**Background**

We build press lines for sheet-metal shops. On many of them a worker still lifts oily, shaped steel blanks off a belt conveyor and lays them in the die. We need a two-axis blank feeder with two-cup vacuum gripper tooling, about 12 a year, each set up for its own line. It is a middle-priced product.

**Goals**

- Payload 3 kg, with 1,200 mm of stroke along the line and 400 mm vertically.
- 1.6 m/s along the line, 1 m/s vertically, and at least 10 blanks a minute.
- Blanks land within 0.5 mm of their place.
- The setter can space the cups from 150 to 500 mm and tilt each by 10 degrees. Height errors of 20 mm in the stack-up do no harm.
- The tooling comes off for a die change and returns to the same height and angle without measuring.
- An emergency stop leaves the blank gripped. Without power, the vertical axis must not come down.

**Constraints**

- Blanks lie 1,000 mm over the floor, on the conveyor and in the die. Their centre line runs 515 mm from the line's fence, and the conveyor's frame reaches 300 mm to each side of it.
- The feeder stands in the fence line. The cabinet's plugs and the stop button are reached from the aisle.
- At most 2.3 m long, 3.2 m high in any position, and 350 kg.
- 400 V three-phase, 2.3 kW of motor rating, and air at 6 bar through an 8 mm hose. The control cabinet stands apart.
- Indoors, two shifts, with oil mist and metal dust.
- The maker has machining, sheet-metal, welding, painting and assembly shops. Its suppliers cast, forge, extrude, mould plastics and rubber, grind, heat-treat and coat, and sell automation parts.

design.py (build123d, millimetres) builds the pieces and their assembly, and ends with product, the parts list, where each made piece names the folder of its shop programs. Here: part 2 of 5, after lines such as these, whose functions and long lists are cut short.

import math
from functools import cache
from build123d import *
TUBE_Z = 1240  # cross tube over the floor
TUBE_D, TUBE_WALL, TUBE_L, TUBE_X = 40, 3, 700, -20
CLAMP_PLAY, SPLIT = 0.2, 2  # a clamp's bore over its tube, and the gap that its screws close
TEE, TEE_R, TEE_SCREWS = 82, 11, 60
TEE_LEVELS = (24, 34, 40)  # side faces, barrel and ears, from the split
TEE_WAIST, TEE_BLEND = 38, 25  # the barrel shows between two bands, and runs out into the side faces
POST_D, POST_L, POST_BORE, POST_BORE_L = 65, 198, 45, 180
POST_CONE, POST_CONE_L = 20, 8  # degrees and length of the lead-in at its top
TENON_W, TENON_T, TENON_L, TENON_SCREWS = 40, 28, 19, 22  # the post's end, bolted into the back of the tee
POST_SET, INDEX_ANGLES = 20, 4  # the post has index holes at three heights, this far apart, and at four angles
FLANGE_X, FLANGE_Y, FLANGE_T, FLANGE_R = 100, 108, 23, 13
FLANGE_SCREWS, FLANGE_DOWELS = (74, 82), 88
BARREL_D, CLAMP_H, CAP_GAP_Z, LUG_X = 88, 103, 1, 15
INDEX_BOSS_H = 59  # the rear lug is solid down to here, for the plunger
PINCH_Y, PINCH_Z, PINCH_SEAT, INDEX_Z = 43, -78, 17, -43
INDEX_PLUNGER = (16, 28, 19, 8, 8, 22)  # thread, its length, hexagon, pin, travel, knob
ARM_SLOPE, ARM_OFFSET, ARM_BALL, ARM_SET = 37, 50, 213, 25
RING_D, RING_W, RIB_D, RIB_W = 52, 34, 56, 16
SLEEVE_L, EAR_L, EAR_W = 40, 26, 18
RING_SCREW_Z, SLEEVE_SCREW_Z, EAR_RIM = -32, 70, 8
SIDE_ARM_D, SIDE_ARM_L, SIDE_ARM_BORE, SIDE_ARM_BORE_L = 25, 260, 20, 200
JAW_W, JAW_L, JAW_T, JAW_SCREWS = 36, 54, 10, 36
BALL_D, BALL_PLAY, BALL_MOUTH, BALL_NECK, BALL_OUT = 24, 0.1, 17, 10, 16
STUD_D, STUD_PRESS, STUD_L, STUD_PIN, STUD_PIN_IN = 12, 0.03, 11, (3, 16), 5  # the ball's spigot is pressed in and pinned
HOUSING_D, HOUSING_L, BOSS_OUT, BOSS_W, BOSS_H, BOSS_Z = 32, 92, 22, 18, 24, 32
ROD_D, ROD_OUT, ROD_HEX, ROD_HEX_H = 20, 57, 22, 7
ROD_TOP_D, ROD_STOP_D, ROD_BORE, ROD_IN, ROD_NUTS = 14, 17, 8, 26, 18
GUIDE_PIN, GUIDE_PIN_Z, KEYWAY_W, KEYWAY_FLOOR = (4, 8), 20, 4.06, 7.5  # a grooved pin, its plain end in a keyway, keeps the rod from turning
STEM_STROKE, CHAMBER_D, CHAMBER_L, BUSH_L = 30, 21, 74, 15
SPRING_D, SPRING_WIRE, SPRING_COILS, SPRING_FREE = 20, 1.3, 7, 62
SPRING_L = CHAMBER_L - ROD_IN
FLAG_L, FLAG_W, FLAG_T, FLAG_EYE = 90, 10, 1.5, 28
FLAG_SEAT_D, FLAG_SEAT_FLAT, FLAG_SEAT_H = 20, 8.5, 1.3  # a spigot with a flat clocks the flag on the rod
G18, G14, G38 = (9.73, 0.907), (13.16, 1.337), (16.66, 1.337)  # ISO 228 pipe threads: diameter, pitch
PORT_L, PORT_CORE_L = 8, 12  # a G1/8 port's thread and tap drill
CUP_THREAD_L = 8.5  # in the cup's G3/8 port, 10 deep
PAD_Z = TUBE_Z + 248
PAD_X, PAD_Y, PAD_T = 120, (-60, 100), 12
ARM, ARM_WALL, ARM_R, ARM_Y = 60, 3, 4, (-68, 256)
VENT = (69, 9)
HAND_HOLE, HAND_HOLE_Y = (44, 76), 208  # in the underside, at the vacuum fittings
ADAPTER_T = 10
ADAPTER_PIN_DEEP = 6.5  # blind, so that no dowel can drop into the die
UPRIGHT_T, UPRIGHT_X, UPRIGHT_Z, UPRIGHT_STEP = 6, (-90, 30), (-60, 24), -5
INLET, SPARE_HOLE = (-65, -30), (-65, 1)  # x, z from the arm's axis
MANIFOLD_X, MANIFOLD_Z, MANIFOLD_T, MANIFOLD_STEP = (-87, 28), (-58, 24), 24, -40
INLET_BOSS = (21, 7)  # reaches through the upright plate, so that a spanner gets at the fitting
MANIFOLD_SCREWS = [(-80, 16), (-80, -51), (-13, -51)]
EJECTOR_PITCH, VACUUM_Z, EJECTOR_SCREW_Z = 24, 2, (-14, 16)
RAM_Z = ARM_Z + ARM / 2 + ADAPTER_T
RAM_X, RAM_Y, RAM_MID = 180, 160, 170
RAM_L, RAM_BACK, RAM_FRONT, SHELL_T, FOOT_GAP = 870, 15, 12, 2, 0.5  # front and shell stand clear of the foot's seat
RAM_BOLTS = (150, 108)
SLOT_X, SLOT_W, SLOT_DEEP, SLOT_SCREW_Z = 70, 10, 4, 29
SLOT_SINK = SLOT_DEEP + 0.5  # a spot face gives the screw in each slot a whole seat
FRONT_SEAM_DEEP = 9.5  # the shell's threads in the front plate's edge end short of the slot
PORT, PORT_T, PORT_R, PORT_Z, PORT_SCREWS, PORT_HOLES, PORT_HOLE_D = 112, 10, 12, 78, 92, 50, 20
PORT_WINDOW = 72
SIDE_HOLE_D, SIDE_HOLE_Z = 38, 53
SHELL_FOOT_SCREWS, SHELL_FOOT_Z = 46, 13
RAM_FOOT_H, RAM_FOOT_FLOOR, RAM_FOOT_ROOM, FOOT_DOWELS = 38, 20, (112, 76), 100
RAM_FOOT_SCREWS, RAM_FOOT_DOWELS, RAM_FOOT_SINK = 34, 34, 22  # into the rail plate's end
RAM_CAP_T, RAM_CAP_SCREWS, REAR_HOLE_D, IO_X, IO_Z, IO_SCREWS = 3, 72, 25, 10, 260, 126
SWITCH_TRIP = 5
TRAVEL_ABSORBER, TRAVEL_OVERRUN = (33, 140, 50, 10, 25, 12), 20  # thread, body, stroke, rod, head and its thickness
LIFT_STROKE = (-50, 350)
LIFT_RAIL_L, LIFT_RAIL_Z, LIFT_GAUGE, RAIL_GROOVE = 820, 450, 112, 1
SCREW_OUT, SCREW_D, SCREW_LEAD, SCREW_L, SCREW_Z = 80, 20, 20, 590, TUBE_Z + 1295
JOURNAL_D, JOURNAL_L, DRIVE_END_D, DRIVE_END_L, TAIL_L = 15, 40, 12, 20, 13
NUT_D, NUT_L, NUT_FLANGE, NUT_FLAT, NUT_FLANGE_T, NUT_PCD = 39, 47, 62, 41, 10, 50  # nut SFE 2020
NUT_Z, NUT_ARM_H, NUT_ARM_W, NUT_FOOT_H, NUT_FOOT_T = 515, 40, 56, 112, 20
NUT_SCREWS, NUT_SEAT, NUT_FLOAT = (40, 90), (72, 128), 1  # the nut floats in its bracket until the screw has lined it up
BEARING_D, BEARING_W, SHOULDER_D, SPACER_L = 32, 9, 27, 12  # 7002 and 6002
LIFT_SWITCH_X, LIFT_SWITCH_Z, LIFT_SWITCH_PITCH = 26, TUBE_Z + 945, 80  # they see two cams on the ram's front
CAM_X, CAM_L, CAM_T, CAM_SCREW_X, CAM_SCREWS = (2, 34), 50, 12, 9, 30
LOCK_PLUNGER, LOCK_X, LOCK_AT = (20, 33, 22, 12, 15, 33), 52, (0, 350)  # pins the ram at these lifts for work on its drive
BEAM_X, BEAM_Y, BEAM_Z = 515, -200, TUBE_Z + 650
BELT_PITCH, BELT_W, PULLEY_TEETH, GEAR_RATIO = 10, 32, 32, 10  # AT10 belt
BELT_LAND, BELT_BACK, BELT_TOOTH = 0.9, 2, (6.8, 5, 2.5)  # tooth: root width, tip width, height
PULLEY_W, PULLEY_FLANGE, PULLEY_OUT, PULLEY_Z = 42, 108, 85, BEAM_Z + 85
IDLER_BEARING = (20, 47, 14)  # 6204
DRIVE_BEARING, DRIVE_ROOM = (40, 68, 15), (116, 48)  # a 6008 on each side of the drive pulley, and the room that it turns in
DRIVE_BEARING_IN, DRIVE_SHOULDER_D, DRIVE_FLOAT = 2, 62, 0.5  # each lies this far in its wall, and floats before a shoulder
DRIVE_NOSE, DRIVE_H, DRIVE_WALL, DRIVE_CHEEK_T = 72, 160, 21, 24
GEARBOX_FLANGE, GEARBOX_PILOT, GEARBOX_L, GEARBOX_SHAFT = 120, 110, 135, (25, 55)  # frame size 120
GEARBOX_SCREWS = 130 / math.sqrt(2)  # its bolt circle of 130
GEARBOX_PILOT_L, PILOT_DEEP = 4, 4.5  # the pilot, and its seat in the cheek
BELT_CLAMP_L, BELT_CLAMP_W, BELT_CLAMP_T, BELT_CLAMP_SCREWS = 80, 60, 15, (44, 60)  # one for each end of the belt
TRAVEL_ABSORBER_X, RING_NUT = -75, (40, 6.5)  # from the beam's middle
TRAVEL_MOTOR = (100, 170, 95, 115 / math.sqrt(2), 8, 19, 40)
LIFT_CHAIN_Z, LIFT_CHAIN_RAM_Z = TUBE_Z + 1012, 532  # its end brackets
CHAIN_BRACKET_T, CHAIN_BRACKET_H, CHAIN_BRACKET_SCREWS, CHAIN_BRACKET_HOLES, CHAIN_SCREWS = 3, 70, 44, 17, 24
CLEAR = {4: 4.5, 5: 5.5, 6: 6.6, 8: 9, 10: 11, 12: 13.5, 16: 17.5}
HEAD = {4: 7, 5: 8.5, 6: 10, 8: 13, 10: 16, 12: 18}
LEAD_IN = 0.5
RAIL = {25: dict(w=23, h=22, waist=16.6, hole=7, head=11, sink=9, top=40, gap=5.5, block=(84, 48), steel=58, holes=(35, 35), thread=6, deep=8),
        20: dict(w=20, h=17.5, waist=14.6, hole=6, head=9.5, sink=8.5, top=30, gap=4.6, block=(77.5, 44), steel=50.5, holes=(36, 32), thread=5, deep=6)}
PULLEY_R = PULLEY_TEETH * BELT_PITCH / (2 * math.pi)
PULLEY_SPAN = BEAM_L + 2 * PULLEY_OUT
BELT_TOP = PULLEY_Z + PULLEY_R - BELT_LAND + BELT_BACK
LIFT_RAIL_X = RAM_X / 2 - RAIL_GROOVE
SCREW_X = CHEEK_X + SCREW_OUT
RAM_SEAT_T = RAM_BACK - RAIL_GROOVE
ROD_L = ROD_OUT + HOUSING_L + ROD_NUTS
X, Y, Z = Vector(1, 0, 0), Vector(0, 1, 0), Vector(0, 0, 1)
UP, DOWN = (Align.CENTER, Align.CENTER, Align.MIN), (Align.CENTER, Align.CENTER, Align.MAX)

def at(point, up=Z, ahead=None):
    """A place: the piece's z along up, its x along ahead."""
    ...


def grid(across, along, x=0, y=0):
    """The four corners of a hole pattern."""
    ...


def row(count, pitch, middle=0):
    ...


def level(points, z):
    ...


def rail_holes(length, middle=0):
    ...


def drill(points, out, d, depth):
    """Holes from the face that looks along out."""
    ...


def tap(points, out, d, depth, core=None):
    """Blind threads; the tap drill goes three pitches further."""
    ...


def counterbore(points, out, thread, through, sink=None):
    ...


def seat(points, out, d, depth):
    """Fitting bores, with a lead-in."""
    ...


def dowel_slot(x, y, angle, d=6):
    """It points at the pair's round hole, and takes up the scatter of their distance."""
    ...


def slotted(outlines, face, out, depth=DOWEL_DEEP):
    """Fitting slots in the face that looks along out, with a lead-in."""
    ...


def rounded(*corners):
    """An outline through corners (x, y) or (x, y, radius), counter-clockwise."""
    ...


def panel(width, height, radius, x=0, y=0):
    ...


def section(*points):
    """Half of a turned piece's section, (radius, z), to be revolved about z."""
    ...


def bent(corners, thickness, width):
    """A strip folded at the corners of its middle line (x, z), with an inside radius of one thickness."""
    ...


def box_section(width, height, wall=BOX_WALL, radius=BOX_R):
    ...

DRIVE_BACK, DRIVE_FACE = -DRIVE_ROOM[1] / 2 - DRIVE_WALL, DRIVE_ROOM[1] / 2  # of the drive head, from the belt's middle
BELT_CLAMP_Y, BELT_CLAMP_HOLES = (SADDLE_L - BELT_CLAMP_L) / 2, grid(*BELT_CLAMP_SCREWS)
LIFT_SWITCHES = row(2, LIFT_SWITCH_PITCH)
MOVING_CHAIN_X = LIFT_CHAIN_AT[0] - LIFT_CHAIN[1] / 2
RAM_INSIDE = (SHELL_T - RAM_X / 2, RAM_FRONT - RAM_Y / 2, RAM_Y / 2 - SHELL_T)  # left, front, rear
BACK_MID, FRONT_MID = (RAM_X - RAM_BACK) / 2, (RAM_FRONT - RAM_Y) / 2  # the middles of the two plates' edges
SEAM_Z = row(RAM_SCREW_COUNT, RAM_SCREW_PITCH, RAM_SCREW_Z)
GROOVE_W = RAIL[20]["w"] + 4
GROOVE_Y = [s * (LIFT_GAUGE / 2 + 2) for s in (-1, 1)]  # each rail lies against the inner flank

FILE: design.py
FOOT_SCREW_AT, FOOT_PIN_AT = ([(BACK_MID, y) for y in row(count, pitch)] for count, pitch in ((3, RAM_FOOT_SCREWS), (2, RAM_FOOT_DOWELS)))
NUT_PIN_Z, NUT_PIN_DEEP = row(2, NUT_SCREWS[1], NUT_Z), 7.5
BACK_CAP_HOLES, FRONT_CAP_HOLES = [(BACK_MID, y) for y in row(2, RAM_CAP_SCREWS)], [(x, FRONT_MID) for x in row(2, RAM_CAP_SCREWS)]
SHELL_FOOT_HOLES = row(2, SHELL_FOOT_SCREWS)
RAM_BRACKET_HOLES = [(MOVING_CHAIN_X - CHAIN_BRACKET_HOLES, z) for z in row(2, CHAIN_BRACKET_SCREWS, LIFT_CHAIN_RAM_Z)]
LOCK_HOLE_D, LOCK_HOLES = LOCK_PLUNGER[3] + 0.5, [(LOCK_X, LIFT_SWITCH_Z - RAM_Z - lift) for lift in LOCK_AT]
# The lower cam rises to the lower switch at the top of the stroke, and the upper cam sinks to the upper switch at its bottom.
CAM_Z = [LIFT_SWITCH_Z + switch - RAM_Z - end + s * (SWITCH_TRIP + CAM_L / 2) for switch, end, s in zip(LIFT_SWITCHES, LIFT_STROKE[::-1], (-1, 1))]
CAM_HOLES = [(CAM_SCREW_X, z) for cam in CAM_Z for z in row(2, CAM_SCREWS, cam)]


def ram_outline():
    """The rail plate, seen along x."""
    _, front, rear = RAM_INSIDE
    return rounded((front, RAM_FOOT_H), (rear, RAM_FOOT_H), (rear, RAM_L), (front, RAM_L))


def nut_seat():
    return panel(*NUT_SEAT, 9, y=NUT_Z)


def nut_bracket_slot():
    return dowel_slot(0, NUT_PIN_Z[1], 90)


@cache
def make_ram():
    """The ram's backbone, which carries the rails and the nut bracket"""
    x, (_, front, rear) = RAM_X / 2, RAM_INSIDE
    with BuildPart() as ram:
        extrude(Plane.YZ.offset(x) * ram_outline(), amount=-RAM_BACK)
        with Locations(*[(x, v, 0) for v in GROOVE_Y]):  # rail seats
            Box(2 * RAIL_GROOVE, GROOVE_W, RAM_L, align=UP, mode=Mode.SUBTRACT)
        drill([(LIFT_RAIL_X, v, z) for v in row(2, LIFT_GAUGE) for z in rail_holes(LIFT_RAIL_L, LIFT_RAIL_Z)], X, 5, RAM_SEAT_T)
        extrude(Plane.YZ.offset(LIFT_RAIL_X) * nut_seat(), amount=RAIL_GROOVE, mode=Mode.SUBTRACT)  # milled with the rail seats
        drill([(LIFT_RAIL_X, v, z) for v, z in grid(*NUT_SCREWS, y=NUT_Z)], X, 8, RAM_SEAT_T)
        seat([(LIFT_RAIL_X, 0, NUT_PIN_Z[0])], X, 6, NUT_PIN_DEEP)
        slotted([nut_bracket_slot()], Plane.YZ.offset(LIFT_RAIL_X), X, NUT_PIN_DEEP)
        tap([(BACK_MID, front, z) for z in SEAM_Z], -Y, 5, 15)
        tap([(BACK_MID, rear, z) for z in SEAM_Z], Y, 5, 12)
        tap(level(FOOT_SCREW_AT, RAM_FOOT_H), -Z, 6, 16)
        seat(level(FOOT_PIN_AT, RAM_FOOT_H), -Z, 6, 12)
        tap(level(BACK_CAP_HOLES, RAM_L), Z, 5, 11)
    return ram.part


def ram_front_outline():
    """Seen along y."""
    left, right = RAM_INSIDE[0], RAM_X / 2
    return rounded((left, FOOT_GAP), (right, FOOT_GAP), (right, RAM_L), (left, RAM_L))


def port_window():
    return panel(PORT_WINDOW, PORT_WINDOW, 10, y=PORT_Z)


@cache
def make_ram_front():
    y = RAM_Y / 2

    def on(points):
        return [(u, -y, z) for u, z in points]
    with BuildPart() as front:
        extrude(Plane.XZ.offset(y) * ram_front_outline(), amount=-RAM_FRONT)
        with Locations((-SLOT_X, -y, 0), (SLOT_X, -y, 0)):
            Box(SLOT_W, 2 * SLOT_DEEP, RAM_L, align=UP, mode=Mode.SUBTRACT)
        counterbore(on([(x, SLOT_SCREW_Z) for x in (-SLOT_X, SLOT_X)]), -Y, 8, RAM_FRONT, SLOT_SINK)
        extrude(Plane.XZ.offset(y) * port_window(), amount=-RAM_FRONT, mode=Mode.SUBTRACT)
        drill(on(grid(PORT_SCREWS, PORT_SCREWS, y=PORT_Z)), -Y, 8, RAM_FRONT)
        for holes, d in (([(BACK_MID, z) for z in SEAM_Z], CLEAR[5]), (CAM_HOLES, 5), (RAM_BRACKET_HOLES, 6), (LOCK_HOLES, LOCK_HOLE_D)):
            drill(on(holes), -Y, d, RAM_FRONT)
        tap([(RAM_INSIDE[0], FRONT_MID, z) for z in SEAM_Z], -X, 5, FRONT_SEAM_DEEP)
        tap(level(FRONT_CAP_HOLES, RAM_L), Z, 5, 11)
    return front.part


SHELL_L, CLINCH_D = RAM_L - 2 * FOOT_GAP, 5.4  # the hole of an M4 clinch nut
SHELL_FOLDS = [((SHELL_T - RAM_X) / 2, -RAM_Y / 2), ((SHELL_T - RAM_X) / 2, (RAM_Y - SHELL_T) / 2), (RAM_X / 2, (RAM_Y - SHELL_T) / 2)]
SHELL_LEFT_HOLES = [(FRONT_MID, z) for z in SEAM_Z] + [(y, SHELL_FOOT_Z) for y in SHELL_FOOT_HOLES]
SHELL_REAR_HOLES = [(BACK_MID, z) for z in SEAM_Z] + [(x, SHELL_FOOT_Z) for x in SHELL_FOOT_HOLES]
IO_HOLES = [(IO_X, z) for z in row(2, IO_SCREWS, IO_Z)]


@cache
def make_ram_shell():
    """The ram's left and rear walls; its y runs down the ram from the middle, and its z to the rear."""
    with BuildPart() as shell:
        add(bent(SHELL_FOLDS, SHELL_T, SHELL_L))
        for holes, d in ((SHELL_LEFT_HOLES, CLEAR[5]), ([(0, SIDE_HOLE_Z)], SIDE_HOLE_D)):
            drill([(-RAM_X / 2, RAM_L / 2 - z, y) for y, z in holes], -X, d, SHELL_T)
        for holes, d in ((SHELL_REAR_HOLES, CLEAR[5]), ([(IO_X, SIDE_HOLE_Z)], REAR_HOLE_D), (IO_HOLES, CLINCH_D)):
            drill([(x, RAM_L / 2 - z, RAM_Y / 2) for x, z in holes], Z, d, SHELL_T)
    return shell.part


@cache
def make_ram_cap():
    with BuildPart() as cap:
        extrude(panel(RAM_X, RAM_Y, 4), amount=RAM_CAP_T)
        drill(level(BACK_CAP_HOLES + FRONT_CAP_HOLES, RAM_CAP_T), Z, CLEAR[5], RAM_CAP_T)
    return cap.part


def ram_foot_outline():
    left, front, rear = RAM_INSIDE
    return rounded((left, front), (RAM_X / 2, front), (RAM_X / 2, rear), (left, rear, 3))


def ram_foot_room():
    """Open toward the side hole, and clear of the port plate's screws at the front."""
    x, y, front, left, r = RAM_FOOT_ROOM[0] / 2, RAM_FOOT_ROOM[1] / 2, -RAM_Y / 2 - 2, -RAM_X / 2 - 12, 10.5
    return rounded((left, -y, r), (-x, -y, 4), (-x, front, r), (x, front, r), (x, y, r), (left, y, r))


def ram_foot_slot():
    return dowel_slot(*FOOT_PIN_AT[1], 90)


@cache
def make_ram_foot():
    """Its faced underside and two dowels set the tooling square; it is dowelled to the rail plate"""
    left, front, rear = RAM_INSIDE
    with BuildPart() as foot:
        extrude(ram_foot_outline(), amount=RAM_FOOT_H)
        extrude(Plane.XY.offset(RAM_FOOT_FLOOR) * ram_foot_room(), amount=RAM_FOOT_H, mode=Mode.SUBTRACT)
        tap(level(grid(*RAM_BOLTS), 0), -Z, 10, 18, 21)
        seat([(x, 0, 0) for x in row(2, FOOT_DOWELS)], -Z, 8, 15)
        counterbore(level(FOOT_SCREW_AT, 0), -Z, 6, RAM_FOOT_H, RAM_FOOT_SINK)
        seat(level(FOOT_PIN_AT[:1], RAM_FOOT_H), Z, 6, 11)
        slotted([ram_foot_slot()], Plane.XY.offset(RAM_FOOT_H), Z)
        tap([(x, front, SLOT_SCREW_Z) for x in (-SLOT_X, SLOT_X)], -Y, 8, 15)
        tap([(left, y, SHELL_FOOT_Z) for y in SHELL_FOOT_HOLES], -X, 5, 12)
        tap([(x, rear, SHELL_FOOT_Z) for x in SHELL_FOOT_HOLES], Y, 5, 12)
    return foot.part


@cache
def make_lift_cam():
    """Covers its switch from the trip to the end of the absorber's stroke"""
    left, right = CAM_X
    with BuildPart() as cam:
        extrude(panel(right - left, CAM_L, 2, x=(left + right) / 2), amount=CAM_T)
        drill([(CAM_SCREW_X, y, CAM_T) for y in row(2, CAM_SCREWS)], Z, CLEAR[5], CAM_T)
    return cam.part


def port_outline():
    return panel(PORT, PORT, PORT_R)


@cache
def make_port_plate():
    with BuildPart() as plate:
        extrude(port_outline(), amount=PORT_T)
        drill(level(grid(PORT_SCREWS, PORT_SCREWS), PORT_T), Z, CLEAR[8], PORT_T)
        seat(level(grid(PORT_HOLES, PORT_HOLES), PORT_T), Z, PORT_HOLE_D, PORT_T)
    return plate.part


NUT_REACH = SCREW_X - LIFT_RAIL_X
NUT_HOLES = [(NUT_PCD / 2 * math.cos(math.radians(a)), NUT_PCD / 2 * math.sin(math.radians(a))) for a in (30, 150, 210, 330)]


def nut_bracket_outline():
    foot, arm, tip = NUT_FOOT_H / 2, NUT_ARM_H / 2, NUT_REACH + NUT_FLANGE / 2 + 2
    return rounded((0, -foot), (NUT_FOOT_T, -foot), (NUT_FOOT_T, -arm, 6.5), (tip, -arm), (tip, arm), (NUT_FOOT_T, arm, 6.5), (NUT_FOOT_T, foot), (0, foot))


@cache
def make_nut_bracket():
    """x = 0 lies on the ram, y runs along the ball screw"""
    with BuildPart() as bracket:
        extrude(nut_bracket_outline(), amount=NUT_ARM_W / 2, both=True)
        seat([(NUT_REACH, -NUT_ARM_H / 2, 0)], -Y, NUT_D + NUT_FLOAT, NUT_ARM_H)
        tap([(NUT_REACH + u, -NUT_ARM_H / 2, v) for u, v in NUT_HOLES], -Y, 5, 12)
        drill([(NUT_FOOT_T, y, z) for z, y in grid(*NUT_SCREWS)], X, CLEAR[8], NUT_FOOT_T)
        seat([(0, y, 0) for y in row(2, NUT_SCREWS[1])], -X, 6, 10)
    return bracket.part


# ---------------------------------------------------------------- Orange bracket

def adapter_slot():
    return dowel_slot(FOOT_DOWELS / 2, 0, 0, 8)


@cache
def make_adapter_plate():
    with BuildPart() as plate:
        extrude(panel(RAM_X, RAM_Y, 3), amount=ADAPTER_T)
        drill(level(grid(*RAM_BOLTS), ADAPTER_T), Z, CLEAR[10], ADAPTER_T)
        seat([(-FOOT_DOWELS / 2, 0, ADAPTER_T)], Z, 8, ADAPTER_PIN_DEEP)
        slotted([adapter_slot()], Plane.XY.offset(ADAPTER_T), Z, ADAPTER_PIN_DEEP)
    return plate.part


def hand_hole():
    return panel(*HAND_HOLE, 12, y=HAND_HOLE_Y)


@cache
def make_bracket_arm():
    with BuildPart() as arm:
        extrude(Plane.XZ.offset(-ARM_Y[1]) * box_section(ARM, ARM, ARM_WALL, ARM_R), amount=ARM_Y[1] - ARM_Y[0])
        drill([(-ARM / 2, *VENT)], -X, 5, ARM_WALL)
        extrude(Plane.XY.offset(-ARM / 2) * hand_hole(), amount=ARM_WALL, mode=Mode.SUBTRACT)
    return arm.part


@cache
def make_clamp_pad():
    with BuildPart() as pad:
        extrude(panel(PAD_X, PAD_Y[1] - PAD_Y[0], 3, y=sum(PAD_Y) / 2), amount=PAD_T)
        drill([(0, 0, PAD_T)], Z, POST_D + 3, PAD_T)  # room for the raised post
        drill(level(grid(*FLANGE_SCREWS), PAD_T), Z, 12, PAD_T)
        seat([(0, y, 0) for y in row(2, FLANGE_DOWELS)], -Z, 6, PAD_T)
    return pad.part


@cache
def make_upright_plate():
    """Closes the arm and carries the air manifold; origin on the arm's axis."""
    (left, right), (low, top) = UPRIGHT_X, UPRIGHT_Z
    with BuildPart() as plate:
        extrude(rounded((left, low, 3), (UPRIGHT_STEP, low, 3), (UPRIGHT_STEP, -ARM / 2, 3), (right, -ARM / 2, 3), (right, top, 3), (left, top, 3)), amount=UPRIGHT_T)
        extrude(panel(EJECTOR_PITCH + 20, 22, 8, y=VACUUM_Z), amount=UPRIGHT_T, mode=Mode.SUBTRACT)
        drill(level([INLET], UPRIGHT_T), Z, 22, UPRIGHT_T)
        drill(level([SPARE_HOLE], UPRIGHT_T), Z, 18, UPRIGHT_T)
        drill(level(MANIFOLD_SCREWS, UPRIGHT_T), Z, 6, UPRIGHT_T)
    return plate.part


EJECTOR_X = row(2, EJECTOR_PITCH)


def manifold_outline():
    (left, right), (low, top) = MANIFOLD_X, MANIFOLD_Z
    return rounded((left, low, 3), (UPRIGHT_STEP, low, 3), (UPRIGHT_STEP, MANIFOLD_STEP, 8.5), (right, MANIFOLD_STEP, 3), (right, top, 3), (left, top, 3))


INLET_Z = MANIFOLD_T + INLET_BOSS[1]


def inlet_boss():
    with BuildSketch() as boss:
        with Locations(INLET):
            Circle(INLET_BOSS[0] / 2)
    return boss.sketch


@cache
def make_air_manifold():
    """Leads the supply to both ejectors and their vacuum into the arm; z = 0 is the ejectors' face"""
    with BuildPart() as block:
        extrude(manifold_outline(), amount=MANIFOLD_T)
        extrude(inlet_boss(), amount=INLET_Z)
        tap(level([INLET], INLET_Z), Z, G14[0], 9, INLET_Z - 5)
        tap([(MANIFOLD_X[1], INLET[1], 9)], X, G18[0], PORT_L, PORT_CORE_L)  # plugged mouth of the gallery
        drill([(MANIFOLD_X[1], INLET[1], 9)], X, 8, MANIFOLD_X[1] - INLET[0])
        drill([(x, INLET[1], 0) for x in EJECTOR_X], -Z, 6, 9)
        tap([(x, VACUUM_Z, MANIFOLD_T) for x in EJECTOR_X], Z, G18[0], PORT_L, PORT_CORE_L)
        drill([(x, VACUUM_Z, 0) for x in EJECTOR_X], -Z, 6, MANIFOLD_T)
        tap([(x, z, 0) for x in EJECTOR_X for z in EJECTOR_SCREW_Z], -Z, 4, 10)
        drill(level(MANIFOLD_SCREWS, MANIFOLD_T), Z, CLEAR[6], MANIFOLD_T)
    return block.part


# ---------------------------------------------------------------- Tooling

def flange_outline():
    return panel(FLANGE_X, FLANGE_Y, FLANGE_R)


def barrel_outline():
    """The barrel with its two lugs."""
    with BuildSketch() as barrel:
        Circle(BARREL_D / 2)
        Rectangle(2 * LUG_X, FLANGE_Y)
        fillet([v for v in barrel.vertices() if abs(v.Y) < BARREL_D / 2], 8.5)
    return barrel.sketch


def half_barrel(boss=False, notch=False):
    """What lies on +x of the split; with the plunger's boss behind, or with the notch that the cap has for it."""
    with BuildSketch() as half:
        add(barrel_outline())
        split(bisect_by=Plane.YZ.offset(SPLIT / 2))
        if boss:
            Rectangle(2 * LUG_X, FLANGE_Y / 2, align=(Align.CENTER, Align.MIN))
        if notch:
            Rectangle(2 * (LUG_X + SPLIT), FLANGE_Y, align=(Align.CENTER, Align.MAX), mode=Mode.SUBTRACT)
    return half.sketch


PINCH_AT = [(y, PINCH_Z) for y in (-PINCH_Y, PINCH_Y)]
CAP_H, CAP_NOTCH_Z = CLAMP_H - FLANGE_T - CAP_GAP_Z, CLAMP_H - INDEX_BOSS_H - CAP_GAP_Z


def flange_slot():
    return dowel_slot(0, FLANGE_DOWELS / 2, 90)


@cache
def make_flange_clamp():
    with BuildPart() as clamp:
        extrude(flange_outline(), amount=-FLANGE_T)
        extrude(half_barrel(boss=True), amount=-INDEX_BOSS_H)
        extrude(half_barrel(), amount=-CLAMP_H)
        seat([(0, 0, -CLAMP_H)], -Z, POST_D + CLAMP_PLAY, CLAMP_H)
        drill(level(grid(*FLANGE_SCREWS), 0), Z, CLEAR[12], FLANGE_T)
        seat([(0, -FLANGE_DOWELS / 2, 0)], Z, 6, 10)
        slotted([flange_slot()], Plane.XY, Z)
        drill([(SPLIT / 2, y, z) for y, z in PINCH_AT], -X, 10, BARREL_D / 2)
        drill([(0, FLANGE_Y / 2, INDEX_Z)], Y, INDEX_PLUNGER[0], FLANGE_Y / 2)  # M16 x 1.5
    return clamp.part


@cache
def make_clamp_cap():
    """Drawn on +x of the split, like the half barrel that it faces."""
    with BuildPart() as cap:
        extrude(half_barrel(), amount=CAP_NOTCH_Z)
        extrude(half_barrel(notch=True), amount=CAP_H)
        seat([(0, 0, 0)], -Z, POST_D + CLAMP_PLAY, CAP_H)
        drill([(LUG_X, y, z + CLAMP_H) for y, z in PINCH_AT], X, CLEAR[10], LUG_X)
        drill([(BARREL_D / 2, y, z + CLAMP_H) for y, z in PINCH_AT], X, PINCH_SEAT, BARREL_D / 2 - LUG_X + 1)
    return cap.part


POST_Z = TUBE_Z + TEE / 2
INDEX_LEVELS = row(3, POST_SET, PAD_Z + INDEX_Z - POST_Z)
POST_RISE = PAD_Z + PAD_T - POST_Z - POST_L  # it meets the arm just past its highest setting
TENON_HOLES = row(2, TENON_SCREWS)


def post_profile():
    """Radius and height from the shoulder that stands on the tee."""
    r = POST_D / 2
    return [(r - LEAD_IN, 0), (r, LEAD_IN), (r, POST_L - POST_CONE_L), (r - POST_CONE_L * math.tan(math.radians(POST_CONE)), POST_L)]


def tenon_outline():
    return panel(TENON_W, TENON_T, 2)


@cache
def make_post():
    """The cap grips it above and below the pinch screws at every height; the plunger's pin finds the height and the angle again."""
    with BuildPart() as post:
        revolve(section((0, 0), *post_profile(), (0, POST_L)), Axis.Z)
        drill([(0, 0, POST_L)], Z, POST_BORE, POST_BORE_L)
        extrude(tenon_outline(), amount=-TENON_L)
        drill([(x, TENON_T / 2, -TENON_L / 2) for x in TENON_HOLES], Y, 8, TENON_T)
        for k in range(INDEX_ANGLES):
            out = Y.rotate(Axis.Z, 360 * k / INDEX_ANGLES)
            seat([out * POST_D / 2 + Z * z for z in INDEX_LEVELS], out, INDEX_PLUNGER[3], POST_D / 4)
    return post.part


def tee_outline():
    return panel(TEE, TEE, TEE_R)


def tee_bands():
    with BuildSketch() as bands:
        add(tee_outline())
        Rectangle(TEE, TEE_WAIST, mode=Mode.SUBTRACT)
    return bands.sketch


def tee_barrel():
    """Seen along the post: its round goes on through the tee, and blends into the side faces."""
    sides, crest, _ = TEE_LEVELS
    with BuildSketch() as outline:
        Circle(crest)
        Rectangle(TEE, 2 * sides)
        fillet([v for v in outline.vertices() if abs(v.X) < crest and v.Y > 1], TEE_BLEND)
        split(bisect_by=Plane.ZX.offset(SPLIT / 2))
    return outline.sketch


def tee_ears():
    with BuildSketch() as ears:
        with Locations(*grid(TEE_SCREWS, TEE_SCREWS)):
            Circle(TEE_R - 1)
    return ears.sketch


def tenon_slot(play):
    """From over the tee's top down into the tube's seat."""
    return panel(TENON_W + play, TEE / 2 + 12, 8.5, y=TEE / 4 + 10)


TENON_PLAY = {"back": (0.1, 0), "front": (1, 1)}  # at its sides and at its face: the front half grips only the tube
TENON_SCREW_AT = [(x, (TEE - TENON_L) / 2) for x in TENON_HOLES]


def tee_half(side):
    """z = 0 is the plane of tube and post; the tube runs along x, the post rises along y."""
    play, gap = TENON_PLAY[side]
    with BuildPart() as half:
        for outline, height in zip((tee_outline(), tee_bands(), tee_ears()), TEE_LEVELS):
            extrude(Plane.XY.offset(SPLIT / 2) * outline, amount=height - SPLIT / 2)
        extrude(Plane.XZ * tee_barrel(), amount=TEE_WAIST / 2, both=True)
        seat([(TEE / 2, 0, 0)], X, TUBE_D + CLAMP_PLAY, TEE)
        extrude(tenon_slot(play), amount=TENON_T / 2 + gap, mode=Mode.SUBTRACT)
    return half.part


@cache
def make_tee_front():
    with BuildPart() as half:
        add(tee_half("front"))
        drill(level(grid(TEE_SCREWS, TEE_SCREWS), TEE_LEVELS[-1]), Z, CLEAR[10], TEE_LEVELS[-1])
    return half.part


@cache
def make_tee_back():
    with BuildPart() as half:
        add(tee_half("back"))
        tap(level(grid(TEE_SCREWS, TEE_SCREWS), SPLIT / 2), -Z, 10, 24, TEE_LEVELS[-1])
        counterbore(level(TENON_SCREW_AT, TEE_LEVELS[1]), Z, 8, TEE_LEVELS[1])
    return half.part


@cache
def make_cross_tube():
    with BuildPart() as tube:
        with BuildSketch():
            Circle(TUBE_D / 2)
            Circle(TUBE_D / 2 - TUBE_WALL, mode=Mode.SUBTRACT)
        extrude(amount=TUBE_L / 2, both=True)
        chamfer(tube.edges().filter_by(GeomType.CIRCLE), LEAD_IN)
    return tube.part


EAR_TOP = SLEEVE_SCREW_Z + EAR_RIM


def cross_clamp_side(rib=True):
    """Seen along the cross tube: the ring and the block under the arm's sleeve; with rib, the rib and its ears."""
    with BuildSketch() as side:
        Circle((RIB_D if rib else RING_D) / 2)
        Rectangle(SLEEVE_L, ARM_OFFSET, align=(Align.CENTER, Align.MIN))
        if rib:
            Rectangle(EAR_L, EAR_RIM - RING_SCREW_Z, align=(Align.CENTER, Align.MAX))
        fillet([v for v in side.vertices() if abs(v.Y) < RIB_D / 2 and abs(v.Y) > 1], 5.5)
        if rib:
            fillet([v for v in side.vertices() if v.Y < RING_SCREW_Z - EAR_RIM + 1], 5)
    return side.sketch


def cross_clamp_sleeve():
    """Seen along the side arm: the sleeve's round back and its ears."""
    with BuildSketch() as sleeve:
        with Locations((0, ARM_OFFSET)):
            Circle(RING_W / 2)
            Rectangle(EAR_L - 4, EAR_TOP - ARM_OFFSET, align=(Align.CENTER, Align.MIN))
            Rectangle(RING_D, RING_D, align=(Align.CENTER, Align.MAX), mode=Mode.SUBTRACT)
        fillet([v for v in sleeve.vertices() if ARM_OFFSET + 1 < v.Y < EAR_TOP - 1], 5.5)
    return sleeve.sketch


def cross_clamp_notch(side):
    """The sleeve's ears are shorter than the sleeve."""
    return panel(SLEEVE_L, SLEEVE_L, 5.5, side * (EAR_W + SLEEVE_L) / 2, ARM_OFFSET + RING_W / 2 + SLEEVE_L / 2)


def cross_clamp_top():
    """Sleeve and ears, seen along the cross tube."""
    with BuildSketch() as top:
        with Locations((0, ARM_OFFSET)):
            Rectangle(SLEEVE_L, EAR_TOP - ARM_OFFSET, align=(Align.CENTER, Align.MIN))
        add([cross_clamp_notch(side) for side in (-1, 1)], mode=Mode.SUBTRACT)
    return top.sketch


@cache
def make_cross_clamp():
    """The cross tube runs along x, the side arm along y."""
    with BuildPart() as clamp:
        extrude(Plane.YZ.offset(-RIB_W / 2) * cross_clamp_side(), amount=RIB_W)
        for x in (-RING_W / 2, RIB_W / 2):
            extrude(Plane.YZ.offset(x) * cross_clamp_side(rib=False), amount=(RING_W - RIB_W) / 2)
        extrude(Plane.XZ.offset(-SLEEVE_L / 2) * cross_clamp_sleeve(), amount=SLEEVE_L)
        for side in (-1, 1):
            extrude(Plane.YZ * cross_clamp_notch(side), amount=RING_W, both=True, mode=Mode.SUBTRACT)
        seat([(RING_W / 2, 0, 0)], X, TUBE_D + CLAMP_PLAY, RING_W)
        seat([(0, -SLEEVE_L / 2, ARM_OFFSET)], -Y, SIDE_ARM_D + CLAMP_PLAY, SLEEVE_L)
        Box(RING_W, SPLIT, RIB_D, align=DOWN, mode=Mode.SUBTRACT)
        with Locations((0, 0, ARM_OFFSET)):
            Box(SPLIT, SLEEVE_L, RING_W, align=UP, mode=Mode.SUBTRACT)
        for point, out, length in (((0, 0, RING_SCREW_Z), -Y, EAR_L / 2), ((0, 0, SLEEVE_SCREW_Z), -X, EAR_L / 2 - 2)):
            drill([point], out, 8, EAR_L)
            drill([point], -out, CLEAR[8], length)
            drill([Vector(point) + out * (length - 0.5)], -out, 14, EAR_L)  # spot face
        drill([(0, -RIB_D / 2, 0)], -Y, 4, RIB_D / 2)  # the setter marks the tube through this hole
    return clamp.part


BALL_SEAT = BALL_D + BALL_PLAY
BALL_BAND = math.sqrt(BALL_SEAT ** 2 - BALL_MOUTH ** 2) / 2  # where the seat runs into its mouth
JAW_END = JAW_L / 2 + 2
ARM_HEAD = JAW_END + 10


def side_arm_profile():
    r, head = SIDE_ARM_D / 2, JAW_W / 2
    return [(head - 3, -JAW_L / 2), (head, 3 - JAW_L / 2), (head, JAW_END + 4), (r, ARM_HEAD), (r, SIDE_ARM_L - LEAD_IN), (r - LEAD_IN, SIDE_ARM_L)]


@cache
def make_side_arm():
    """A hollow arm whose head is milled to one jaw of the ball swivel; origin at the ball's centre."""
    with BuildPart() as arm:
        revolve(section((0, -JAW_L / 2), *side_arm_profile(), (0, SIDE_ARM_L)), Axis.Z)
        drill([(0, 0, SIDE_ARM_L)], Z, SIDE_ARM_BORE, SIDE_ARM_BORE_L)
        with Locations((SPLIT / 2 - JAW_W / 2, 0, JAW_END), (SPLIT / 2 + JAW_T + JAW_W / 2, 0, JAW_END)):
            Box(JAW_W, 2 * JAW_W, 2 * JAW_L, align=DOWN, mode=Mode.SUBTRACT)
        Sphere(BALL_SEAT / 2, rotation=(0, 90, 0), mode=Mode.SUBTRACT)
        drill([(JAW_W / 2, 0, 0)], X, BALL_MOUTH, JAW_W / 2)
        drill([(JAW_W / 2, 0, z) for z in row(2, JAW_SCREWS)], X, 6, JAW_W)
    return arm.part


def swivel_cap_outline():
    return panel(JAW_L, JAW_W, 10)


@cache
def make_swivel_cap():
    """Origin at the ball's centre."""
    with BuildPart() as cap:
        extrude(Plane.XY.offset(SPLIT / 2) * swivel_cap_outline(), amount=JAW_T)
        Sphere(BALL_SEAT / 2, mode=Mode.SUBTRACT)
        drill([(0, 0, JAW_W)], Z, BALL_MOUTH, JAW_W)
        drill([(x, 0, JAW_W) for x in row(2, JAW_SCREWS)], Z, CLEAR[6], JAW_W)
    return cap.part


BALL_TOP = BALL_OUT + 11
STUD_SHOULDER = (16, 2)  # across and thick


def stud_profile():
    """From the spigot's end to the shoulder's rim."""
    r, (shoulder, high) = (STUD_D + STUD_PRESS) / 2, STUD_SHOULDER
    return [(r - LEAD_IN, -STUD_L), (r, 1 - STUD_L), (r, 0), (shoulder / 2, 0), (shoulder / 2, high)]


@cache
def make_ball_stud():
    with BuildPart() as stud:
        with Locations((0, 0, BALL_OUT)):
            Sphere(BALL_D / 2)
        split(bisect_by=Plane.XY.offset(BALL_TOP), keep=Keep.BOTTOM)
        revolve(section((0, -STUD_L), *stud_profile(), (BALL_NECK / 2, STUD_SHOULDER[1]), (BALL_NECK / 2, BALL_OUT), (0, BALL_OUT)), Axis.Z)
        drill([(STUD_D, 0, -STUD_PIN_IN)], X, STUD_PIN[0], 2 * STUD_D)
    return stud.part


def housing_outline(boss=True):
    with BuildSketch() as outline:
        Circle(HOUSING_D / 2)
        if boss:
            Rectangle(BOSS_OUT, BOSS_W, align=(Align.MIN, Align.CENTER))
            fillet([v for v in outline.vertices() if 0 < v.X < HOUSING_D / 2], 8.5)
    return outline.sketch


LOWER_BUSH, UPPER_BUSH = (ROD_D, 23), (ROD_TOP_D, 16)


@cache
def make_stem_housing():
    with BuildPart() as housing:
        extrude(housing_outline(boss=False), amount=HOUSING_L)
        extrude(Plane.XY.offset(BOSS_Z) * housing_outline(), amount=BOSS_H / 2, both=True)
        seat([(0, 0, 0)], -Z, LOWER_BUSH[1], BUSH_L)
        drill([(0, 0, 0)], -Z, CHAMBER_D, CHAMBER_L)
        drill([(0, 0, 0)], -Z, UPPER_BUSH[1], HOUSING_L)
        seat([(BOSS_OUT, 0, BOSS_Z)], X, STUD_D, BOSS_OUT)
        drill([(BOSS_OUT - STUD_PIN_IN, BOSS_W, BOSS_Z)], Y, STUD_PIN[0], 2 * BOSS_W)
        drill([(-HOUSING_D / 2, 0, GUIDE_PIN_Z)], -X, GUIDE_PIN[0], HOUSING_D / 2)
    return housing.part


ROD_PLAY = 0.04
SPRING_Z = ROD_OUT + ROD_IN
ROD_STOP_Z = ROD_OUT + CHAMBER_L - STEM_STROKE


def rod_profile():
    """From the hexagon up: the lower guide, the spring's guide, which is the stop, the upper guide and M14 x 1.5."""
    r, stop, top = (ROD_D - ROD_PLAY) / 2, ROD_STOP_D / 2, (ROD_TOP_D - ROD_PLAY) / 2
    return [(r, ROD_HEX_H), (r, SPRING_Z - 0.3), (r - 0.3, SPRING_Z), (stop, SPRING_Z), (stop, ROD_STOP_Z), (top, ROD_STOP_Z), (top, ROD_L - 1), (top - 1, ROD_L)]


def rod_nose():
    """G3/8 for the cup, its relief, and the seat of the flag or the washer."""
    r, end, seat_r = G38[0] / 2, -FLAG_T - CUP_THREAD_L, (FLAG_SEAT_D - 0.04) / 2
    relief = -FLAG_SEAT_H - 2
    return [(r - 1, end), (r, end + 1), (r, relief), (r - 1, relief), (r - 1, -FLAG_SEAT_H), (seat_r, -FLAG_SEAT_H), (seat_r, 0)]


def keyway():
    """Seen along x; it runs out at the top, so that the rod can be drawn with the pin in place."""
    low, top = ROD_OUT + GUIDE_PIN_Z - STEM_STROKE - KEYWAY_W, ROD_STOP_Z + KEYWAY_W
    with BuildSketch() as outline:
        with Locations((0, (low + top) / 2)):
            SlotOverall(top - low, KEYWAY_W, rotation=90)
    return outline.sketch


@cache
def make_stem_rod():
    with BuildPart() as rod:
        with BuildSketch():
            RegularPolygon(ROD_HEX / 2, 6, major_radius=False)
        extrude(amount=ROD_HEX_H)
        revolve(section((0, rod_nose()[0][1]), *rod_nose(), *rod_profile(), (0, ROD_L)), Axis.Z)
        drill([(0, 0, ROD_L)], Z, ROD_BORE, 2 * ROD_L)  # the vacuum passes through the rod
        tap([(0, 0, ROD_L)], Z, G18[0], PORT_L, PORT_CORE_L)
        extrude(Plane.YZ.offset(KEYWAY_FLOOR) * keyway(), amount=ROD_D, mode=Mode.SUBTRACT)
        with Locations((FLAG_SEAT_FLAT, 0, 0)):
            Box(ROD_D, ROD_D, FLAG_SEAT_H, align=(Align.MIN, Align.CENTER, Align.MAX), mode=Mode.SUBTRACT)
    return rod.part


@cache
def make_stem_spring():
    with BuildPart() as spring:
        Cylinder(SPRING_D / 2, SPRING_L, align=UP)
        Cylinder(SPRING_D / 2 - SPRING_WIRE, SPRING_L, align=UP, mode=Mode.SUBTRACT)
    return spring.part


@cache
def make_sensor_flag():
    """Breaks a light barrier of the station when the left cup is down."""
    with BuildPart() as flag:
        with BuildSketch() as outline:
            Circle(FLAG_EYE / 2)
            with Locations((FLAG_L / 2, 0)):
                SlotOverall(FLAG_L, FLAG_W)
            fillet([v for v in outline.vertices() if FLAG_W < v.X < FLAG_EYE / 2], 6)
            with BuildSketch(mode=Mode.SUBTRACT):
                Circle(FLAG_SEAT_D / 2 + 0.05)
                split(bisect_by=Plane.YZ.offset(FLAG_SEAT_FLAT + 0.05), keep=Keep.BOTTOM)
        extrude(amount=FLAG_T)
    return flag.part


# ---------------------------------------------------------------- Bought parts

def hexagon(across, z0, z1, mode=Mode.ADD):
    with BuildSketch(Plane.XY.offset(z0)) as flats:
        RegularPolygon(across / 2, 6, major_radius=False)
    extrude(flats.sketch, amount=z1 - z0, mode=mode)


def barrel(d, z0, z1, mode=Mode.ADD):
    with Locations((0, 0, z0)):
        Cylinder(d / 2, z1 - z0, align=UP, mode=mode)


def shank(d, length):
    revolve(section((0, -length), (d / 2 - 0.6, -length), (d / 2, 0.6 - length), (d / 2, 0), (0, 0)), Axis.Z)


@cache
def make_cap_screw(d, length):
    with BuildPart() as screw:
        shank(d, length)
        revolve(section((0, 0), (HEAD[d] / 2, 0), (HEAD[d] / 2, 0.9 * d), (HEAD[d] / 2 - 0.1 * d, d), (0, d)), Axis.Z)
        hexagon(round(0.8 * d), 0.45 * d, d, Mode.SUBTRACT)
    return screw.part


@cache
def make_hex_bolt(d, length):
    with BuildPart() as bolt:
        shank(d, length)
        hexagon(1.5 * d, 0, 0.625 * d)
    return bolt.part


@cache
def make_threaded_rod(d, length):
    with BuildPart() as rod:
        shank(d, length)
    return rod.part


@cache
def make_nut(d, across, height):
    corner, edge = across / math.sqrt(3) + 0.01, min(0.05 * across, height / 5)
    with BuildPart() as nut:
        hexagon(across, 0, height)
        revolve(section((d / 2, 0), (across / 2 - 0.05, 0), (corner, edge), (corner, height - edge), (across / 2 - 0.05, height), (d / 2, height)), Axis.Z, mode=Mode.INTERSECT)
    return nut.part


@cache
def make_ring(bore, outside, height):
    """Washers, bushes and the rings of ball bearings."""
    with BuildPart() as ring:
        barrel(outside, 0, height)
        barrel(bore, 0, height, Mode.SUBTRACT)
    return ring.part


@cache
def make_dowel(d, length):
    with BuildPart() as pin:
        barrel(d, 0, length)
        chamfer(pin.edges().filter_by(GeomType.CIRCLE), 0.1 * d)
    return pin.part


@cache
def make_o_ring(bore, cord):
    with BuildPart() as ring:
        Torus((bore + cord) / 2, cord / 2)
    return ring.part

@cache
def make_circlip():
    """DIN 471, 15 x 1"""
    with BuildPart() as clip:
        with BuildSketch():
            with Locations((0, -0.5)):
                Circle(8.9)
            with Locations((0, 8.6)):
                RectangleRounded(10, 4.2, 1.5)
            Circle(14.3 / 2, mode=Mode.SUBTRACT)
            Rectangle(3.3, 12, align=(Align.CENTER, Align.MIN), mode=Mode.SUBTRACT)
        extrude(amount=1)
    return clip.part


@cache
def make_locknut():
    """Slotted bearing locknut M15 x 1"""
    with BuildPart() as nut:
        barrel(25, 0.5, 8)
        barrel(20, 0, 0.5)
        barrel(JOURNAL_D, 0, 8, Mode.SUBTRACT)
        with PolarLocations(12.5, 4):
            Box(4, 4, 8, align=UP, mode=Mode.SUBTRACT)
    return nut.part


@cache
def make_ring_nut():
    """Slotted lock nut of a travel absorber, M33 x 1.5"""
    outside, height = RING_NUT
    with BuildPart() as nut:
        add(make_ring(TRAVEL_ABSORBER[0], outside, height))
        with PolarLocations(outside / 2, 4):
            Box(3, 5, height, align=UP, mode=Mode.SUBTRACT)
    return nut.part


@cache
def make_clinch_nut():
    with BuildPart() as nut:
        barrel(7.9, 0, 2)
        barrel(CLINCH_D, -0.9, 0)
        barrel(4, -0.9, 2, Mode.SUBTRACT)
    return nut.part


@cache
def make_spring_pin(d, length):
    with BuildPart() as pin:
        add(make_dowel(d, length))
        barrel(0.6 * d, 0, length, Mode.SUBTRACT)
        Box(0.12 * d, d, length, align=(Align.CENTER, Align.MAX, Align.MIN), mode=Mode.SUBTRACT)
    return pin.part


PISTON = (-15, -10)  # in a shock absorber, with its rod out


@cache
def make_absorber_body(size):
    """z = 0 is the face that the rod's head lands on."""
    thread, length, stroke, rod, *_ = size
    with BuildPart() as body:
        shank(thread, length)
        barrel(rod + 0.06, PISTON[1], 0, Mode.SUBTRACT)
        barrel(rod + 6.06, PISTON[0] - stroke, PISTON[1], Mode.SUBTRACT)
    return body.part


@cache
def make_absorber_rod(size):
    _, _, stroke, d, head, thickness = size
    with BuildPart() as rod:
        barrel(head, stroke, stroke + thickness)
        fillet(rod.edges().sort_by(Axis.Z)[-1], 2)
        barrel(d, PISTON[1], stroke)
        barrel(d + 6, *PISTON)
    return rod.part


def rail_section(size, play=0):
    r = RAIL[size]
    w, n, h = r["w"] / 2 + play, r["waist"] / 2 + play, r["h"]
    half = [(w, -play), (w, 0.45 * h), (n, 0.58 * h), (n, 0.68 * h), (w, 0.8 * h), (w, 0.95 * h + play), (w - 0.05 * h, h + play)]
    return Plane.YZ * rounded(*half, *[(-u, v) for u, v in half[::-1]])


@cache
def make_rail(size, length):
    r = RAIL[size]
    holes = [(x, 0, r["h"]) for x in rail_holes(length)]
    with BuildPart() as rail:
        extrude(rail_section(size), amount=length / 2, both=True)
        drill(holes, Z, r["hole"], r["h"])
        drill(holes, Z, r["head"], r["sink"])
    return rail.part


@cache
def make_rail_block(size):
    r = RAIL[size]
    (length, width), height = r["block"], r["top"] - r["gap"]
    with BuildPart() as block:
        with Locations((0, 0, r["gap"])):
            Box(r["steel"], width, height, align=UP)
            Box(length, width - 1.5, height - 1.5, align=UP)  # end caps and wipers
        extrude(rail_section(size, 0.1), amount=length, both=True, mode=Mode.SUBTRACT)
        drill(level(grid(*r["holes"]), r["top"]), Z, r["thread"], r["deep"])
    return block.part


MOTOR_FLANGE_T, BOSS_T, SOCKET_L, PLUG_ON = 10, 6, 10, 8
POWER_PLUG, SIGNAL_PLUG = (23, 27, 58, 10), (12, 16, 42, 7)  # thread, outside, length, cable


def motor_sockets(motor):
    """Feet of the power and the encoder socket."""
    flange, length = motor[:2]
    return (flange / 2, 0, length - 65), (flange / 2 - 6, 0, length - 18)


def socket(foot, out, thread):
    with Locations(at(foot, out)):
        Box(thread + 5, thread + 5, 2 * BOSS_T)
        Cylinder(thread / 2, BOSS_T + SOCKET_L, align=UP)


def plug_place(foot, out):
    return at(Vector(foot) + out * (BOSS_T + SOCKET_L - PLUG_ON), out)


@cache
def make_plug(thread, outside, length, cable):
    r = outside / 2
    with BuildPart() as plug:
        revolve(section((0, 0), (r, 0), (r, 13), (r - 1, 13), (r - 1, 15), (r - 0.5, 15), (r - 0.5, length - 14), (cable / 2 + 2, length - 6), (cable / 2 + 2, length), (0, length)), Axis.Z)
        barrel(thread, 0, PLUG_ON, Mode.SUBTRACT)
        barrel(cable + 0.2, length - 10, length, Mode.SUBTRACT)
    return plug.part


@cache
def make_motor_case(motor):
    flange, length, pilot, screws, screw, shaft, _ = motor
    with BuildPart() as case:
        extrude(panel(flange, flange, 5), amount=length - 38)
        with Locations(*level(grid(flange, flange), MOTOR_FLANGE_T)):  # corners relieved for the screws
            Cylinder((flange - screws) / math.sqrt(2) + HEAD[screw] / 2 + 1, length, align=UP, mode=Mode.SUBTRACT)
        extrude(Plane.XY.offset(length - 38) * panel(flange - 12, flange - 12, 30), amount=38)  # encoder housing
        barrel(pilot - 0.02, -3, 0)
        drill(level(grid(screws, screws), MOTOR_FLANGE_T), Z, CLEAR[screw], MOTOR_FLANGE_T)
        for foot, plug in zip(motor_sockets(motor), (POWER_PLUG, SIGNAL_PLUG)):
            socket(foot, X, plug[0])
        barrel(shaft + 0.06, -3, length - 12, Mode.SUBTRACT)
        barrel(flange / 2 + 1, 19.9, length - 59.9, Mode.SUBTRACT)
    return case.part


@cache
def make_motor_rotor(motor):
    flange, length, *_, shaft, reach = motor
    with BuildPart() as rotor:
        shank(shaft, reach)
        barrel(shaft, 0, length - 14)
        barrel(flange / 2, 20, length - 60)
    return rotor.part


GEARBOX_FLANGE_T, KEY = 15, (8, 7, 40)  # DIN 6885 key
KEY_Z, SHAFT_THREAD_L = -32, 24


@cache
def make_gearbox_case():
    flange, _, pilot, screws, screw, *_ = TRAVEL_MOTOR
    with BuildPart() as case:
        extrude(panel(GEARBOX_FLANGE, GEARBOX_FLANGE, 10), amount=GEARBOX_FLANGE_T)
        barrel(GEARBOX_PILOT - 0.02, -GEARBOX_PILOT_L, 0)
        barrel(flange - 2, 0, GEARBOX_L)
        extrude(Plane.XY.offset(GEARBOX_L) * panel(flange, flange, 5), amount=-35)
        drill(level(grid(GEARBOX_SCREWS, GEARBOX_SCREWS), GEARBOX_FLANGE_T), Z, CLEAR[8], GEARBOX_FLANGE_T)
        drill([(flange / 2, 14, GEARBOX_L - 16)], X, 10, flange / 2 - 20)  # way in to the clamp hub's screw
        drill(level(grid(screws, screws), GEARBOX_L), Z, screw, 20)
        for d, z0, z1 in ((35.06, -GEARBOX_PILOT_L, 20), (76, 19.9, 85.1), (38.06, 85, 100), (60, 100, GEARBOX_L), (pilot, GEARBOX_L - 4, GEARBOX_L)):
            barrel(d, z0, z1, Mode.SUBTRACT)
    return case.part


def key_outline(play=0):
    with BuildSketch() as outline:
        SlotOverall(KEY[2] + play, KEY[0] + play, rotation=90)
    return outline.sketch


@cache
def make_gearbox_output():
    d, reach = GEARBOX_SHAFT
    with BuildPart() as output:
        shank(d, reach)
        barrel(35, -GEARBOX_PILOT_L, 20)
        drill([(0, 0, -reach)], -Z, 10, SHAFT_THREAD_L)  # centre hole DIN 332 M10
        barrel(74, 20, 85)  # planet carrier
        barrel(20.1, 48, 85, Mode.SUBTRACT)
        extrude(Plane.YZ.offset(d / 2 - 4) * Pos(0, KEY_Z) * key_outline(), amount=KEY[1], mode=Mode.SUBTRACT)
    return output.part


@cache
def make_gearbox_input():
    with BuildPart() as sun:
        barrel(20, 50, 86)
        barrel(38, 85.3, GEARBOX_L - 8)  # clamp hub
        barrel(TRAVEL_MOTOR[5], GEARBOX_L - TRAVEL_MOTOR[6] - 1, GEARBOX_L, Mode.SUBTRACT)
        with Locations((0, 12, GEARBOX_L)):
            Box(1.5, 24, 28, align=DOWN, mode=Mode.SUBTRACT)
        drill([(19, 14, GEARBOX_L - 16)], X, 8, 13)
    return sun.part


@cache
def make_key():
    with BuildPart() as key:
        extrude(key_outline(), amount=KEY[1])
    return key.part


def belt_tooth(play=0):
    """Along the belt from the tooth's middle, and height over the pitch line."""
    root, tip, height = BELT_TOOTH
    return [(-root / 2 - play, -BELT_LAND), (-tip / 2 - play, -BELT_LAND - height - play), (tip / 2 + play, -BELT_LAND - height - play), (root / 2 + play, -BELT_LAND)]


@cache
def pulley_blank():
    """Toothed rim between two flanges."""
    turns = [((k * BELT_PITCH + u) / PULLEY_R + math.pi / 2, PULLEY_R + h - 0.02) for k in range(PULLEY_TEETH) for u, h in belt_tooth(0.15)]
    with BuildPart() as pulley:
        extrude(Face(Wire.make_polygon([(r * math.cos(a), r * math.sin(a), 2 - PULLEY_W / 2) for a, r in turns])), amount=PULLEY_W - 4, dir=Z)
        barrel(PULLEY_FLANGE, -PULLEY_W / 2, 2 - PULLEY_W / 2)
        barrel(PULLEY_FLANGE, PULLEY_W / 2 - 2, PULLEY_W / 2)
    return pulley.part


HUB_SHOULDER = DRIVE_FACE + DRIVE_BEARING_IN
HUB_END, END_WASHER = HUB_SHOULDER + DRIVE_BEARING[2], (10.5, 36, 5)


@cache
def make_drive_pulley():
    """Runs on a bearing at each side, so that the gearbox gives only torque; the end screw draws it against the shaft's shoulder."""
    d = GEARBOX_SHAFT[0]
    with BuildPart() as pulley:
        barrel(DRIVE_BEARING[0], -HUB_END, HUB_END)
        chamfer(pulley.edges().filter_by(GeomType.CIRCLE), LEAD_IN)
        add(pulley_blank())
        barrel(DRIVE_BEARING[0] + 6, -HUB_SHOULDER, HUB_SHOULDER)
        barrel(34, HUB_END, DRIVE_FACE + DRIVE_CHEEK_T - GEARBOX_PILOT_L)
        barrel(d, -2 * HUB_END, 2 * HUB_END, Mode.SUBTRACT)
        Box(d / 2 + 3.3, KEY[0], 4 * HUB_END, align=(Align.MIN, Align.CENTER, Align.CENTER), mode=Mode.SUBTRACT)
    return pulley.part


@cache
def make_idler_pulley():
    _, outside, width = IDLER_BEARING
    with BuildPart() as pulley:
        add(pulley_blank())
        barrel(outside - 6, -PULLEY_W, PULLEY_W, Mode.SUBTRACT)
        for side in (-1, 1):
            seat([(0, 0, side * PULLEY_W / 2)], side * Z, outside - 0.015, width)
    return pulley.part


def on_belt(s, h):
    """The point s along the loop from the top of the drive pulley, h outside the pitch line."""
    half = PULLEY_SPAN + math.pi * PULLEY_R
    way, s, r = 1 if s % (2 * half) < half else -1, s % half, PULLEY_R + h
    turn = max(s - PULLEY_SPAN, 0) / PULLEY_R
    return way * (min(s, PULLEY_SPAN) - PULLEY_SPAN / 2 + r * math.sin(turn)), way * r * math.cos(turn)


@cache
def make_belt():
    teeth = 2 * PULLEY_SPAN // BELT_PITCH + PULLEY_TEETH
    back = SlotCenterToCenter(PULLEY_SPAN, 2 * (BELT_TOP - PULLEY_Z)).wire()
    toothed = Wire.make_polygon([on_belt(k * BELT_PITCH + u, h) for k in range(teeth) for u, h in belt_tooth()])
    with BuildPart() as belt:
        extrude(Pos(0, 0, -BELT_W / 2) * Face(back, [toothed]), amount=BELT_W, dir=Z, clean=False)
    return belt.part


@cache
def make_belt_clamp():
    """AT10 clamp plate; z = 0 bears on the belt's lands."""
    first = (BEAM_Y - PULLEY_SPAN / 2 - RAM_MID - BELT_CLAMP_Y) % BELT_PITCH - BELT_CLAMP_L / 2
    with BuildPart() as plate:
        Box(BELT_CLAMP_W, BELT_CLAMP_L, BELT_CLAMP_T, align=DOWN)
        with BuildSketch(Plane.YZ):
            with Locations(*[(first + k * BELT_PITCH, BELT_LAND) for k in range(BELT_CLAMP_L // BELT_PITCH)]):
                Polygon(*belt_tooth(0.05), align=None)
        extrude(amount=BELT_W / 2 + 1, both=True, mode=Mode.SUBTRACT)
        drill(level(BELT_CLAMP_HOLES, 0), Z, 6, BELT_CLAMP_T)
    return plate.part


LOCKNUT_Z = 2 * BEARING_W + SPACER_L
COUPLING_D, COUPLING_L, COUPLING_Z = 40, 55, JOURNAL_L + 2


@cache
def make_ball_screw():
    """z = 0 is the shoulder under the angular-contact pair."""
    with BuildPart() as screw:
        barrel(SCREW_D, -SCREW_L, 0)
        barrel(JOURNAL_D, -SCREW_L - TAIL_L, JOURNAL_L)
        barrel(DRIVE_END_D, JOURNAL_L, JOURNAL_L + DRIVE_END_L)
        ends = screw.edges().filter_by(GeomType.CIRCLE).sort_by(Axis.Z)
        chamfer([ends[0], ends[-1]], LEAD_IN)
        with Locations((0, 0, -SCREW_L - BEARING_W - 1.1)):
            add(make_ring(14.3, SCREW_D, 1.1), mode=Mode.SUBTRACT)  # circlip groove
    return screw.part


@cache
def make_ball_nut():
    """Flanged nut; z = 0 seats under the bracket."""
    with BuildPart() as nut:
        barrel(NUT_FLANGE, -NUT_FLANGE_T, 0)
        Box(NUT_FLANGE, NUT_FLAT, NUT_FLANGE_T, align=DOWN, mode=Mode.INTERSECT)
        barrel(NUT_D - 0.02, 0, NUT_L - NUT_FLANGE_T)
        barrel(SCREW_D + 0.1, -NUT_L, NUT_L, Mode.SUBTRACT)
        drill(level(NUT_HOLES, 0), Z, CLEAR[5], NUT_FLANGE_T)
    return nut.part
